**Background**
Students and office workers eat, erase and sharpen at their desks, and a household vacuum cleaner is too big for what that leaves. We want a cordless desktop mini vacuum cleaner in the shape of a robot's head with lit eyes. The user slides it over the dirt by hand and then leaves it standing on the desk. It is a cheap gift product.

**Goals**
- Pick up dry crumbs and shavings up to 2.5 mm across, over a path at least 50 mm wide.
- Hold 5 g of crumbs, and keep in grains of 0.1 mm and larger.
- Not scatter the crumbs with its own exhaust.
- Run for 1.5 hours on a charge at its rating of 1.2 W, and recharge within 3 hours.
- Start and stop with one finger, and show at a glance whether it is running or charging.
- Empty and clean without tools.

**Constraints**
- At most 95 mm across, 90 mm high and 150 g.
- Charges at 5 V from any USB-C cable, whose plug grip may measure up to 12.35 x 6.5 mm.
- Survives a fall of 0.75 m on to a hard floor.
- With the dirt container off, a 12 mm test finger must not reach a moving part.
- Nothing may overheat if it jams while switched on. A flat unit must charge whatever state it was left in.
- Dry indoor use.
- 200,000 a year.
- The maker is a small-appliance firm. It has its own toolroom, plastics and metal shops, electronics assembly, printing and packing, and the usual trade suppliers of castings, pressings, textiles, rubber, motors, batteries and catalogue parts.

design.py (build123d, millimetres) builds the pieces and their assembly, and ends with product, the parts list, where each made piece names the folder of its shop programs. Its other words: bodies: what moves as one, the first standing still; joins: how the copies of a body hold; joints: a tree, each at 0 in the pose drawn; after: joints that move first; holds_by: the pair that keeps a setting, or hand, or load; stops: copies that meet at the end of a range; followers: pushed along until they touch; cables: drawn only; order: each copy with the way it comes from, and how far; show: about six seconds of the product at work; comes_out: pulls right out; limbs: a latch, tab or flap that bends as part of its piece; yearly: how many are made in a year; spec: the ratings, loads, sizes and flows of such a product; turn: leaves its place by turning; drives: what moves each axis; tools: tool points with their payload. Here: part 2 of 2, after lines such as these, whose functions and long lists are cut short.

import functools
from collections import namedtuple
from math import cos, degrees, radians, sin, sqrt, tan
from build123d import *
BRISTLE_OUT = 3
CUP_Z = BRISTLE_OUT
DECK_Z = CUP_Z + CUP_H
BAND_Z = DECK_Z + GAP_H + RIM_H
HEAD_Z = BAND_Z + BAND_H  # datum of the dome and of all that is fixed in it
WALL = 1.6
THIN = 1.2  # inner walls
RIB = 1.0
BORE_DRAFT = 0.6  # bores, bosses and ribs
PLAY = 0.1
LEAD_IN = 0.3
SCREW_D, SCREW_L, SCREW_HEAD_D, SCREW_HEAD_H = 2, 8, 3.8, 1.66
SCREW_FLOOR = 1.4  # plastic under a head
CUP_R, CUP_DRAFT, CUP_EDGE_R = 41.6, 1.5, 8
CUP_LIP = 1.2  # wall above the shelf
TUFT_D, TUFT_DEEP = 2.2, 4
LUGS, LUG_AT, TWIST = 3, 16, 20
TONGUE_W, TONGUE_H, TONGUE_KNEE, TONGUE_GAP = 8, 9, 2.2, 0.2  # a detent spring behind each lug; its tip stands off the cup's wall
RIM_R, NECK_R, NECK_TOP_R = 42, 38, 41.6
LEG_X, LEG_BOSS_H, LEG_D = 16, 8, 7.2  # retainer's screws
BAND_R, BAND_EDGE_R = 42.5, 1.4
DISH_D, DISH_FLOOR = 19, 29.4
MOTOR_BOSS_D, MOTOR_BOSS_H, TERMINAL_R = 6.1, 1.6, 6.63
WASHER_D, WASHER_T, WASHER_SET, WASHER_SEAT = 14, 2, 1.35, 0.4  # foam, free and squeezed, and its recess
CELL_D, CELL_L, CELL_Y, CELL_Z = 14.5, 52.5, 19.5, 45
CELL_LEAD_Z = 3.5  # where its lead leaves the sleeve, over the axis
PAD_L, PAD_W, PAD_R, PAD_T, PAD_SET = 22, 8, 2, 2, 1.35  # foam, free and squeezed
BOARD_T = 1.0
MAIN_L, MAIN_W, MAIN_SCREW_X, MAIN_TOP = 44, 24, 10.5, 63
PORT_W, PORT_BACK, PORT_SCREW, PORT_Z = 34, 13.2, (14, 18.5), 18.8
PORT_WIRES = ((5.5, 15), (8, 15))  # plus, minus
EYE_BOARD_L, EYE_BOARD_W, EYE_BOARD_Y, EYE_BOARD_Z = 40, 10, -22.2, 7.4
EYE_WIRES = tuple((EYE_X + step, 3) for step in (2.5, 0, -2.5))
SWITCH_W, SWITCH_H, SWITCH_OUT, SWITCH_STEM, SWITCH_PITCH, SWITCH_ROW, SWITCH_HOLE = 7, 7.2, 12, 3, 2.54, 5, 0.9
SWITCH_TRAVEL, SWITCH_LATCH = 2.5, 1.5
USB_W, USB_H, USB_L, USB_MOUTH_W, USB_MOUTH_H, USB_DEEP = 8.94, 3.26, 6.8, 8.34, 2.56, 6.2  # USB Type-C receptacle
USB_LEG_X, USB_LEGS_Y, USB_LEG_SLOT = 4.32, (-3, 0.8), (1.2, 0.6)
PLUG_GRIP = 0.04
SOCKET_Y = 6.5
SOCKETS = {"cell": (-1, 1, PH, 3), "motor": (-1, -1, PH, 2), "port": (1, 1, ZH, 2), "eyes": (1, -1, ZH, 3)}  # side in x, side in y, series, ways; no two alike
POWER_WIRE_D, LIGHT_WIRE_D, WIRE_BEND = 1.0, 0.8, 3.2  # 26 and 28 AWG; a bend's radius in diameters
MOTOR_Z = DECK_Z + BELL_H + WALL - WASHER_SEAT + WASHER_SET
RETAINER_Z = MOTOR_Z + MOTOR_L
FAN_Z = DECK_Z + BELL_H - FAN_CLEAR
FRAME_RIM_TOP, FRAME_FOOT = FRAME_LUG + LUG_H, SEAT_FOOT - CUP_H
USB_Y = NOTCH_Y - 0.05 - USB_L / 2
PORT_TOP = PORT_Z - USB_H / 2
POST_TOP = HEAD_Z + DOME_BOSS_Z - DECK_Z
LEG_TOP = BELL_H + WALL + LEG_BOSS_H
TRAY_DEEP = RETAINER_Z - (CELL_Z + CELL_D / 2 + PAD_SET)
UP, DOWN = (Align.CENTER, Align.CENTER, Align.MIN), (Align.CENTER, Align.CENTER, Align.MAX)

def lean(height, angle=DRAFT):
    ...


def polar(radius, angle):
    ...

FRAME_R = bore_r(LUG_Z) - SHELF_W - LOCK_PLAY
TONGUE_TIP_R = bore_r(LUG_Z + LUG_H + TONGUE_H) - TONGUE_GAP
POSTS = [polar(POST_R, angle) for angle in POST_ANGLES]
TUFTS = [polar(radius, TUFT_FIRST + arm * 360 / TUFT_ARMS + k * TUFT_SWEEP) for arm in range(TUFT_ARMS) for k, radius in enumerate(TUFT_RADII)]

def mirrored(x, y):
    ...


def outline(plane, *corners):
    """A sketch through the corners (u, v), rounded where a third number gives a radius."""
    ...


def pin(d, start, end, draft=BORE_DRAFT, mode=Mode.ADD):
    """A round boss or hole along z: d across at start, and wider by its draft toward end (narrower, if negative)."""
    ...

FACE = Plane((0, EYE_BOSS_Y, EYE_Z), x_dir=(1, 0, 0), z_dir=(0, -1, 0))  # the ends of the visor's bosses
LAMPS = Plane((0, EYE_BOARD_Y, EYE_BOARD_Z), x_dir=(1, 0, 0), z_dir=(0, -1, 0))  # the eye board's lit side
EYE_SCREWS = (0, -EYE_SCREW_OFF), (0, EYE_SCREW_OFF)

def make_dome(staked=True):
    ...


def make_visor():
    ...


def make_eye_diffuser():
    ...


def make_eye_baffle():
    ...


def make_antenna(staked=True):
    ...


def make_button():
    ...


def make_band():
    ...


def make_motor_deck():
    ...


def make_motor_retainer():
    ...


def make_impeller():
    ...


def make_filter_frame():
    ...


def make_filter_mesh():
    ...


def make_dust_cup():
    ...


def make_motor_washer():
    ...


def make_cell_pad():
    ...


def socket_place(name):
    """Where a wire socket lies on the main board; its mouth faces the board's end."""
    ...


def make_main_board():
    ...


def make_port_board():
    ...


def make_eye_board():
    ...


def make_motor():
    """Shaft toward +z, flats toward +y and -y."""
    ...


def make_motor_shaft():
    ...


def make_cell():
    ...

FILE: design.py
def make_switch_body():
    with BuildPart() as body:
        Box(SWITCH_W, SWITCH_W, SWITCH_H, align=UP)
        chamfer(body.faces().sort_by(Axis.Z)[-1].edges(), 0.3)
        with Locations((0, 0, SWITCH_H)):
            Box(SWITCH_STEM + 0.2, SWITCH_STEM + 0.2, 3, mode=Mode.SUBTRACT)
        with Locations((0, 0, SWITCH_H - 0.7)):  # room for the stem's foot
            Box(SWITCH_STEM + 1.2, SWITCH_STEM + 1.2, SWITCH_TRAVEL + 1.05, align=DOWN, mode=Mode.SUBTRACT)
        with GridLocations(SWITCH_PITCH, SWITCH_ROW, 3, 2):
            Box(0.6, 0.3, 3.5, align=DOWN)
    return body.part


def make_switch_stem():
    with BuildPart() as stem:
        with Locations((0, 0, SWITCH_H - 1.75)):
            Box(SWITCH_STEM + 1, SWITCH_STEM + 1, 1, align=UP)
            Box(SWITCH_STEM, SWITCH_STEM, SWITCH_OUT - SWITCH_H + 1.75, align=UP)
        chamfer(stem.faces().sort_by(Axis.Z)[-1].edges(), 0.3)
    return stem.part


def make_usb_socket():
    mouth = Plane((0, USB_L / 2, USB_H / 2), x_dir=(1, 0, 0), z_dir=(0, -1, 0))
    with BuildPart() as socket:
        with BuildSketch(mouth):
            SlotOverall(USB_W, USB_H)
        extrude(amount=USB_L)
        with BuildSketch(mouth):
            SlotOverall(USB_MOUTH_W, USB_MOUTH_H)
        extrude(amount=USB_DEEP, mode=Mode.SUBTRACT)
        with BuildSketch(mouth.offset(USB_DEEP)):  # tongue
            Rectangle(6.7, 0.7)
        extrude(amount=-4.5)
        with Locations(*[(x, y, USB_H / 2 - 0.2) for leg in USB_LEGS_Y for x, y in mirrored(USB_LEG_X, leg)]):
            Box(0.25, 0.7, USB_H / 2 + BOARD_T - 0.2, align=DOWN)
    return socket.part


def plug_nose(series, ways, grip=0):
    """The part of a plug that enters its socket, with the key on top."""
    length, wider, high = series.nose
    with BuildPart() as nose:
        with Locations((series.front - length / 2, 0, series.high / 2)):
            Box(length, (ways - 1) * series.pitch + wider + grip, high)
            Box(length, 1, series.high / 2, align=UP)
    return nose.part


def wire_socket(name):
    *_, series, ways = SOCKETS[name]
    with BuildPart() as socket:
        with Locations(((series.front - series.back) / 2, 0)):
            Box(series.front + series.back, (ways - 1) * series.pitch + series.wider, series.high, align=UP)
        add(plug_nose(series, ways), mode=Mode.SUBTRACT)
        if series.hole:
            with GridLocations(1, series.pitch, 1, ways):
                Box(0.5, 0.5, 3.4, align=DOWN)
    return socket.part


def wire_plug(name):
    *_, series, ways = SOCKETS[name]
    with BuildPart() as plug:
        add(plug_nose(series, ways, PLUG_GRIP))
        with Locations((series.front + series.out / 2, 0, series.high / 2)):
            Box(series.out, (ways - 1) * series.pitch + series.nose[1] + 1, series.high - LEAD_IN)
    return plug.part


def make_two_way_socket():
    return wire_socket("motor")


def make_three_way_socket():
    return wire_socket("cell")


def make_port_socket():
    return wire_socket("port")


def make_eye_socket():
    return wire_socket("eyes")


def make_two_way_plug():
    return wire_plug("motor")


def make_three_way_plug():
    return wire_plug("cell")


def make_port_plug():
    return wire_plug("port")


def make_eye_plug():
    return wire_plug("eyes")


def make_bristle_tuft():
    with BuildPart() as tuft:
        pin(TUFT_D, 0, TUFT_DEEP, -BORE_DRAFT)
        Cylinder(TUFT_D / 7, BRISTLE_OUT, align=DOWN)
        with PolarLocations(TUFT_D / 3, 6):
            Cylinder(TUFT_D / 7, BRISTLE_OUT, align=DOWN)
    return tuft.part


def make_screw():
    r = SCREW_D / 2
    with BuildPart() as screw:
        revolve(outline(Plane.XZ, (0, -SCREW_L), (0.2, -SCREW_L), (r, 1.6 - SCREW_L), (r, 0), (SCREW_HEAD_D / 2, 0),
                        (SCREW_HEAD_D / 2, SCREW_HEAD_H, 0.7), (0, SCREW_HEAD_H)), Axis.Z)
        with Locations((0, 0, SCREW_HEAD_H)):  # cross recess
            Box(2, 0.5, 1, align=DOWN, mode=Mode.SUBTRACT)
            Box(0.5, 2, 1, align=DOWN, mode=Mode.SUBTRACT)
    return screw.part


if __name__ == "__main__":
    tuft, screw = make_bristle_tuft(), make_screw()
    head, deck, main, over = Pos(0, 0, HEAD_Z), Pos(0, 0, DECK_Z), Pos(0, 0, MAIN_TOP), Rot(180, 0, 0)
    motor = Pos(0, 0, MOTOR_Z) * Rot(0, 0, 90) * over
    assembly = Compound(children=[
        Pos(0, 0, CUP_Z) * make_dust_cup(),  # Dust cup-1
        *[Pos(x, y, CUP_Z) * tuft for x, y in TUFTS],  # Bristle tuft
        deck * make_filter_frame(),  # Filter frame-1
        deck * make_filter_mesh(),  # Filter mesh-1
        deck * make_motor_deck(),  # Motor deck-1
        Pos(0, 0, MOTOR_Z - WASHER_SET) * make_motor_washer(),  # Motor washer-1
        motor * make_motor(),  # Motor-1
        motor * make_motor_shaft(),  # Motor shaft-1
        Pos(0, 0, FAN_Z) * make_impeller(),  # Impeller-1
        Pos(0, CELL_Y, CELL_Z) * make_cell(),  # Cell-1
        Pos(0, CELL_Y, RETAINER_Z - TRAY_DEEP - PAD_T) * make_cell_pad(),  # Cell pad-1
        Pos(0, 0, RETAINER_Z) * make_motor_retainer(),  # Motor retainer-1
        main * Pos(0, 0, -BOARD_T) * make_main_board(),  # Main board-1
        main * make_switch_body(),  # Switch body-1
        main * make_switch_stem(),  # Switch stem-1
        main * socket_place("motor") * make_two_way_socket(),  # Two-way socket-1
        main * socket_place("motor") * make_two_way_plug(),  # Two-way plug-1
        main * socket_place("cell") * make_three_way_socket(),  # Three-way socket-1
        main * socket_place("cell") * make_three_way_plug(),  # Three-way plug-1
        main * socket_place("port") * make_port_socket(),  # Port socket-1
        main * socket_place("port") * make_port_plug(),  # Port plug-1
        main * socket_place("eyes") * make_eye_socket(),  # Eye socket-1
        main * socket_place("eyes") * make_eye_plug(),  # Eye plug-1
        Pos(0, 0, BAND_Z) * make_band(),  # Band-1
        head * make_dome(),  # Dome-1
        head * make_visor(),  # Visor-1
        head * make_eye_diffuser(),  # Eye diffuser-1
        head * make_eye_baffle(),  # Eye baffle-1
        head * LAMPS.location * Pos(0, 0, -BOARD_T) * make_eye_board(),  # Eye board-1
        head * make_antenna(),  # Antenna-1
        head * Pos(0, 0, DISH_FLOOR) * make_button(),  # Button-1
        head * Pos(0, USB_Y, PORT_TOP - BOARD_T) * make_port_board(),  # Port board-1
        head * Pos(0, USB_Y, PORT_TOP) * make_usb_socket(),  # USB socket-1
        *[deck * Pos(x, y, LEG_TOP + SCREW_FLOOR) * screw for x, y in mirrored(LEG_X, 0)],  # Screw
        *[main * Pos(x, y) * screw for x, y in mirrored(MAIN_SCREW_X, 0)],  # Screw
        *[head * FACE.location * Pos(x, y, -THIN) * over * screw for x, y in EYE_SCREWS],  # Screw
        *[head * Pos(x, y, PORT_TOP) * screw for x, y in mirrored(*PORT_SCREW)],  # Screw
        *[deck * Pos(x, y, POST_TOP - SCREW_FLOOR) * over * screw for x, y in POSTS],  # Screw
    ])


def copies(name, first, last):
    return [f"{name}-{k}" for k in range(first, last + 1)]


def made(name, material, finish, **more):
    return {name: {"folder": name.lower().replace(" ", "_"), "material": material, "finish": finish, **more}}


def wire(d, colour, *corners):
    """A wire in the head, straight from corner to corner and bent round each."""
    points = [Vector(corner) for corner in corners]
    ways = [(end - start).normalized() for start, end in zip(points, points[1:])]
    through = [(points[0], ways[0])]
    for corner, before, after in zip(points[1:], ways, ways[1:]):
        back = lean(WIRE_BEND * d, before.get_angle(after) / 2)
        through += [(corner - before * back, before), (corner + after * back, after)]
    through.append((points[-1], ways[-1]))
    return {"d": d, "finish": f"{colour} plastic", "through": [["head", list(at), list(way)] for at, way in through]}


def from_plug(name, d):
    """For each wire of a plug, from pin 1 on: its start, its first corner, and a corner straight below that on the retainer's plate."""
    side_x, side_y, series, ways = SOCKETS[name]
    x, z = side_x * (MAIN_L / 2 + series.out), MAIN_TOP + series.high / 2
    for k in range(ways):
        y, bend = side_y * SOCKET_Y + side_x * (k - (ways - 1) / 2) * series.pitch, x + side_x * (WIRE_BEND * d + LEAD_IN)
        yield (x, y, z), (bend, y, z), (bend, y, RETAINER_Z + WALL + d / 2 + PLAY)


def cell_lead():
    d, z = POWER_WIRE_D, CELL_Z + CELL_LEAD_Z
    out = -CELL_L / 2 - WIRE_BEND * d - LEAD_IN
    for k, (colour, (start, corner, below)) in enumerate(zip(("red", "black", "yellow"), from_plug("cell", d))):
        y, rise = CELL_Y + (1 - k) * 1.5 * d, (1 - k) * d / 2
        yield wire(d, colour, start, corner, (*below[:2], z + 11 + rise), (out, y, z + 6 + rise), (out, y, z), (-CELL_L / 2, y, z))


def motor_lead():
    plus, minus = from_plug("motor", POWER_WIRE_D)
    z = plus[-1][2]
    yield wire(POWER_WIRE_D, "red", *plus, (-LEG_X - 4, plus[0][1], z), (-LEG_X - 4, TERMINAL_R, z), (-1, TERMINAL_R, z))
    yield wire(POWER_WIRE_D, "black", *minus, (-MAIN_SCREW_X, minus[0][1], z), (-6, -TERMINAL_R, z), (-1, -TERMINAL_R, z))


def port_lead():
    for k, (colour, way, (x, y)) in enumerate(zip(("red", "black"), from_plug("port", LIGHT_WIRE_D), PORT_WIRES)):
        z = way[-1][2]
        yield wire(LIGHT_WIRE_D, colour, *way, (LEG_X + 4, way[0][1], z), (x + 5, y - 2 + k, z), (x, y, z), (x, y, HEAD_Z + PORT_TOP - BOARD_T))


def eye_lead():
    back = EYE_BOARD_Y + BOARD_T
    for colour, way, (x, up) in zip(("white", "red", "blue"), from_plug("eyes", LIGHT_WIRE_D), EYE_WIRES):
        low, z = way[-1][2], HEAD_Z + EYE_BOARD_Z + up
        yield wire(LIGHT_WIRE_D, colour, *way, (x, way[0][1], low), (x, back + 7, low), (x, back + 2, z), (x, back, z))


def detent_limb(name, angle):
    """A tongue above its knee; it bends inward about its root."""
    corners = [Vector(r, side * TONGUE_W / 2).rotate(Axis.Z, angle) for r in (FRAME_R - RIB - 2 * LEAD_IN, TONGUE_TIP_R + PLAY) for side in (-1.05, 1.05)]
    xs, ys = [corner.X for corner in corners], [corner.Y for corner in corners]
    return {"name": name, "of": "Filter frame-1", "at": [*polar(FRAME_R - RIB / 2, angle), DECK_Z + FRAME_RIM_TOP], "axis": [*polar(1, angle - 90), 0], "range": [0, 4],
            "box": [[min(xs), min(ys), FRAME_RIM_TOP + TONGUE_KNEE - PLAY], [max(xs), max(ys), FRAME_RIM_TOP + TONGUE_H + PLAY]]}


DETENTS = {f"detent {k + 1}": k * 360 / LUGS for k in range(LUGS)}
FAN_RPM = 9700
WHITE, BLACK = "#f4f4f6 plastic", "#161616 plastic"
MOTOR = "small brushed DC motor 130, 3.7 V, 12000 rpm, lightly knurled 2 mm shaft"
SWITCH = "PCB latching push switch 7 x 7, self-locking"
TUFT_COPIES = copies("Bristle tuft", 1, len(TUFTS))
SOCKET_COPIES = [f"{kind} socket-1" for kind in ("Two-way", "Three-way", "Port", "Eye")]
PLUG_COPIES = [socket.replace("socket", "plug") for socket in SOCKET_COPIES]
ABOVE, BELOW, BEHIND = [0, 0, 1], [0, 0, -1], [0, 1, 0]

product = {
    "name": "Robot-head desktop vacuum",
    "yearly": 200000,
    "pieces": {
        **made("Dust cup", "ABS", BLACK),
        **made("Filter frame", "ABS", BLACK),
        **made("Filter mesh", "fabric", "light grey fabric"),  # woven polyester with 0.05 mm openings, drawn as a sheet
        **made("Motor deck", "ABS", BLACK),
        **made("Motor washer", "foam", "dark grey foam"),
        **made("Impeller", "acetal (POM)", "white plastic"),
        **made("Cell pad", "foam", "dark grey foam"),
        **made("Motor retainer", "ABS", BLACK),
        **made("Main board", "FR4", "green"),
        **made("Port board", "FR4", "green"),
        **made("Eye board", "FR4", "green"),
        **made("Band", "ABS", WHITE),
        **made("Dome", "ABS", WHITE, set=True),
        **made("Visor", "PC", "#050506 plastic"),
        **made("Eye diffuser", "PC", "#6f8cff plastic"),
        **made("Eye baffle", "ABS", BLACK),
        **made("Antenna", "ABS", BLACK, set=True),
        **made("Button", "ABS", BLACK),
        "Bristle tuft": {"bought": "nylon bristle tuft 2.2 x 7, filament 0.12, with its anchor", "material": "PA6", "finish": "black plastic", "grams": 0.02},
        "Motor": {"bought": MOTOR, "material": "steel", "finish": "zinc steel", "grams": 16},
        "Motor shaft": {"bought": MOTOR, "material": "steel", "finish": "steel", "grams": 0.9},
        "Cell": {"bought": "lithium-ion cell 14500, 3.7 V, 650 mAh, with protection board (2 A) and 10k NTC thermistor under its sleeve, and a crimped three-wire lead",
                 "material": "steel", "finish": "#2b66c4 plastic", "grams": 21},
        "Switch body": {"bought": SWITCH, "material": "PA6", "finish": "black plastic", "grams": 0.62},
        "Switch stem": {"bought": SWITCH, "material": "acetal (POM)", "finish": "white plastic", "grams": 0.08},
        "USB socket": {"bought": "USB-C receptacle, 6 pins, power only, 5 V 3 A", "material": "stainless steel 304", "finish": "nickel", "grams": 0.5},
        "Two-way socket": {"bought": "JST PH socket S2B-PH-K, 2 ways, 2 A", "material": "PA6", "finish": "white plastic", "grams": 0.15},
        "Three-way socket": {"bought": "JST PH socket S3B-PH-K, 3 ways, 2 A", "material": "PA6", "finish": "white plastic", "grams": 0.2},
        "Two-way plug": {"bought": "JST PH plug PHR-2 with crimp contacts, 2 A", "material": "PA6", "finish": "white plastic", "grams": 0.12},
        "Three-way plug": {"bought": "JST PH plug PHR-3 with crimp contacts, 2 A", "material": "PA6", "finish": "white plastic", "grams": 0.17},
        "Port socket": {"bought": "JST ZH socket S2B-ZR-SM4A-TF, 2 ways, 1 A", "material": "PA6", "finish": "white plastic", "grams": 0.13},
        "Eye socket": {"bought": "JST ZH socket S3B-ZR-SM4A-TF, 3 ways, 1 A", "material": "PA6", "finish": "white plastic", "grams": 0.16},
        "Port plug": {"bought": "JST ZH plug ZHR-2 with crimp contacts, 1 A", "material": "PA6", "finish": "white plastic", "grams": 0.07},
        "Eye plug": {"bought": "JST ZH plug ZHR-3 with crimp contacts, 1 A", "material": "PA6", "finish": "white plastic", "grams": 0.1},
        "Screw": {"bought": "TAPPING 2x8"},
    },
    "bodies": {
        "cup": ["Dust cup-1", *TUFT_COPIES],
        "head": ["Motor deck-1", "Filter frame-1", "Filter mesh-1", "Motor washer-1", "Motor-1", "Cell-1", "Cell pad-1", "Motor retainer-1", "Main board-1",
                 "Switch body-1", *SOCKET_COPIES, *PLUG_COPIES, "Band-1", "Dome-1",
                 "Visor-1", "Eye diffuser-1", "Eye baffle-1", "Eye board-1", "Antenna-1", "Port board-1", "USB socket-1", *copies("Screw", 1, 11)],
        "fan": ["Motor shaft-1", "Impeller-1"],
        "button": ["Button-1", "Switch stem-1"],
    },
    "joins": [
        *[[tuft, "Dust cup-1", "press"] for tuft in TUFT_COPIES],  # each is driven in with a wire anchor that bites in its boss
        ["Filter mesh-1", "Filter frame-1", "weld"],  # a hot tool melts the frame into the weave
        ["Filter frame-1", "Motor deck-1", "snap"],  # sloped barbs, 0.7 deep: it pulls off for rinsing and to reach the dome's screws
        ["Impeller-1", "Motor shaft-1", "press"],  # on the knurl
        ["Button-1", "Switch stem-1", "press"],  # the square stem clocks it, the collar takes a push at its edge, and its flange keeps it in
        ["Cell pad-1", "Motor retainer-1", "glue"],
        ["Dome-1", "Visor-1", "stake"],
        ["Antenna-1", "Dome-1", "stake"],
        ["USB socket-1", "Port board-1", "solder"],
        *[[part, "Main board-1", "solder"] for part in ("Switch body-1", *SOCKET_COPIES)],
        *[[plug, socket, "press"] for plug, socket in zip(PLUG_COPIES, SOCKET_COPIES)],
    ],
    "joints": [
        {"name": "lock", "type": "turn-slide", "on": "cup", "moves": "head", "at": [0, 0, DECK_Z], "axis": ABOVE,
         "range": {"turn": [0, TWIST], "slide": [0, 40]}, "after": {"lock.turn": TWIST}, "comes_out": True,
         "holds_by": "hand"},  # a hand holds only the lifted head; the three detents hold the twist
        {"name": "fan", "type": "hinge", "on": "head", "moves": "fan", "at": [0, 0, MOTOR_Z], "axis": BELOW},
        {"name": "button", "type": "slide", "on": "head", "moves": "button", "at": [0, 0, HEAD_Z + DISH_FLOOR], "axis": BELOW, "range": [0, SWITCH_TRAVEL],
         "holds_by": ["Switch stem-1", "Switch body-1"]},
    ],
    "stops": [{"joint": "lock.turn", "at": angle, "between": ["Filter frame-1", "Dust cup-1"]} for angle in (0, TWIST)],  # the lugs meet the ends of their slots
    "limbs": [detent_limb(name, angle) for name, angle in DETENTS.items()],
    "followers": [{"joint": name, "between": ["Filter frame-1", "Dust cup-1"], "toward": -1} for name in DETENTS],
    "drives": [{"joint": "fan", "by": ["Motor-1", "Motor shaft-1"], "rated": 0.0007, "peak": 0.003, "speed": FAN_RPM * 6}],
    "tools": [{"on": "Dust cup-1", "at": [0, 0, CUP_Z], "payload_kg": 0.005}],  # the inlet, and a cupful of crumbs
    # CC1 and CC2, on the port board: 5.1 k each to ground, to ask for 5 V over a C-to-C cable.
    # VBUS, 5 V 0.33 A: USB-C socket, port lead (28 AWG), J3, charger U1. Through U2 it latches the fan off, so a flat cell charges with the switch left in.
    # CELL, 3.7 V 0.32 A running and 1 A at the start: the cell behind its own protection, its lead (26 AWG, with the thermistor's wire), BT1.
    # FUSED, 3.7 V: CELL behind the resettable fuse F1 (0.5 A, against shorts); feeds the motor, the switch and the eyes.
    # Motor, 0.31 A: motor lead (26 AWG), J2, switched by Q1 (5.7 A) with the flyback diode D1.
    # Jam cut-out: U2 reads the shunt R7 against the rail and latches Q1 off in about 0.5 s at a load under 6.6 ohm (running 11.6, stalled 3.4 to 4.2); the button resets it.
    # Button: the latching switch SW1 drives Q1's gate, and C7 bridges its bounce; the second press cuts the motor.
    # Eyes, 10 mA: eye lead (28 AWG), J4; the blue pair through Q1, the red pair through U1's charge output.
    # All boards stand on the retainer, so every lead is laid and plugged in the open, and none runs to the dome.
    "cables": [*cell_lead(), *motor_lead(), *port_lead(), *eye_lead()],
    "order": [
        {"put": ["Dust cup-1"]},
        {"put": TUFT_COPIES, "from": BELOW, "travel": 10},
        {"group": "motor head", "steps": [
            {"put": ["Motor deck-1"]},
            {"put": ["Motor washer-1"], "from": ABOVE, "travel": 30},
            {"put": ["Motor-1", "Motor shaft-1"], "from": ABOVE, "travel": 40},
            {"put": ["Cell-1"], "from": ABOVE, "travel": 30},
            {"group": "retainer", "steps": [{"put": ["Motor retainer-1"]}, {"put": ["Cell pad-1"], "from": BELOW, "travel": 20}]},
            {"put": ["@retainer"], "from": ABOVE, "travel": 30},
            {"put": copies("Screw", 1, 2), "from": ABOVE, "travel": 35},
            {"put": ["Impeller-1"], "from": BELOW, "travel": 15},  # an anvil backs the shaft's tail through the retainer
            {"put": ["Eye board-1"], "from": ABOVE, "travel": 20},
            {"group": "port", "steps": [{"put": ["Port board-1"]}, {"put": ["USB socket-1"], "from": ABOVE, "travel": 10}]},
            {"put": ["@port"], "from": ABOVE, "travel": 20},
            {"put": copies("Screw", 7, 8), "from": ABOVE, "travel": 20},
            {"group": "main board", "steps": [
                {"put": ["Main board-1"]},
                {"put": ["Switch body-1", "Switch stem-1"], "from": ABOVE, "travel": 10},
                {"put": [*SOCKET_COPIES], "from": ABOVE, "travel": 10}]},
            {"put": ["@main board"], "from": ABOVE, "travel": 20},
            {"put": copies("Screw", 3, 4), "from": ABOVE, "travel": 20},
            {"put": ["Button-1"], "from": ABOVE, "travel": 10},
            {"put": ["Band-1"], "from": ABOVE, "travel": 50},
            {"put": ["Port plug-1", "Eye plug-1"], "from": [1, 0, 0], "travel": 25},
            {"put": ["Two-way plug-1", "Three-way plug-1"], "from": [-1, 0, 0], "travel": 25},
            {"group": "dome", "steps": [
                {"put": ["Dome-1"]},
                {"put": ["Antenna-1"], "from": ABOVE, "travel": 30},
                {"group": "face", "steps": [
                    {"put": ["Visor-1"]},
                    {"put": ["Eye diffuser-1"], "from": BEHIND, "travel": 25},
                    {"put": ["Eye baffle-1"], "from": BEHIND, "travel": 25},
                    {"put": copies("Screw", 5, 6), "from": BEHIND, "travel": 20}]},
                {"put": ["@face"], "from": BELOW, "travel": 35}]},
            {"put": ["@dome"], "from": ABOVE, "travel": 40},
            {"put": copies("Screw", 9, 11), "from": BELOW, "travel": 45},
            {"group": "filter", "steps": [{"put": ["Filter frame-1"]}, {"put": ["Filter mesh-1"], "from": BELOW, "travel": 20}]},
            {"put": ["@filter"], "from": BELOW, "travel": 20}]},
        {"put": ["@motor head"], "turn": {"at": [0, 0, DECK_Z], "axis": ABOVE, "angle": TWIST}, "from": ABOVE, "travel": 30},
    ],
    "show": [
        {"move": {"button": SWITCH_TRAVEL}, "seconds": 0.4},
        {"move": {"button": SWITCH_LATCH}, "light": True, "seconds": 0.2},
        {"move": {"fan": 2160}, "seconds": 1.4, "steady": True},
        {"move": {"button": SWITCH_TRAVEL, "fan": 2520}, "seconds": 0.3},
        {"move": {"button": 0, "fan": 2880}, "light": False, "seconds": 0.3},
        {"move": {"lock.turn": TWIST, "fan": 3240}, "seconds": 0.6},
        {"move": {"lock.slide": 35, "fan": 3600}, "seconds": 1.2},
        {"move": {"lock.slide": 0}, "seconds": 1.1},
        {"move": {"lock.turn": 0}, "seconds": 0.5},
    ],
    "spec": {
        "size": [2 * BAND_R, 2 * BAND_R, None],
        "grams": 131,
        "volts": 3.7, "watts": 1.2, "run_hours": 1.5,
        "flows": [{"of": "air", "bar": 0.002, "in": [0, 0, CUP_Z + 2], "out": [0, -(NECK_R + CUP_R - CUP_LIP) / 2, DECK_Z - 1], "bore": 2}],
    },
}
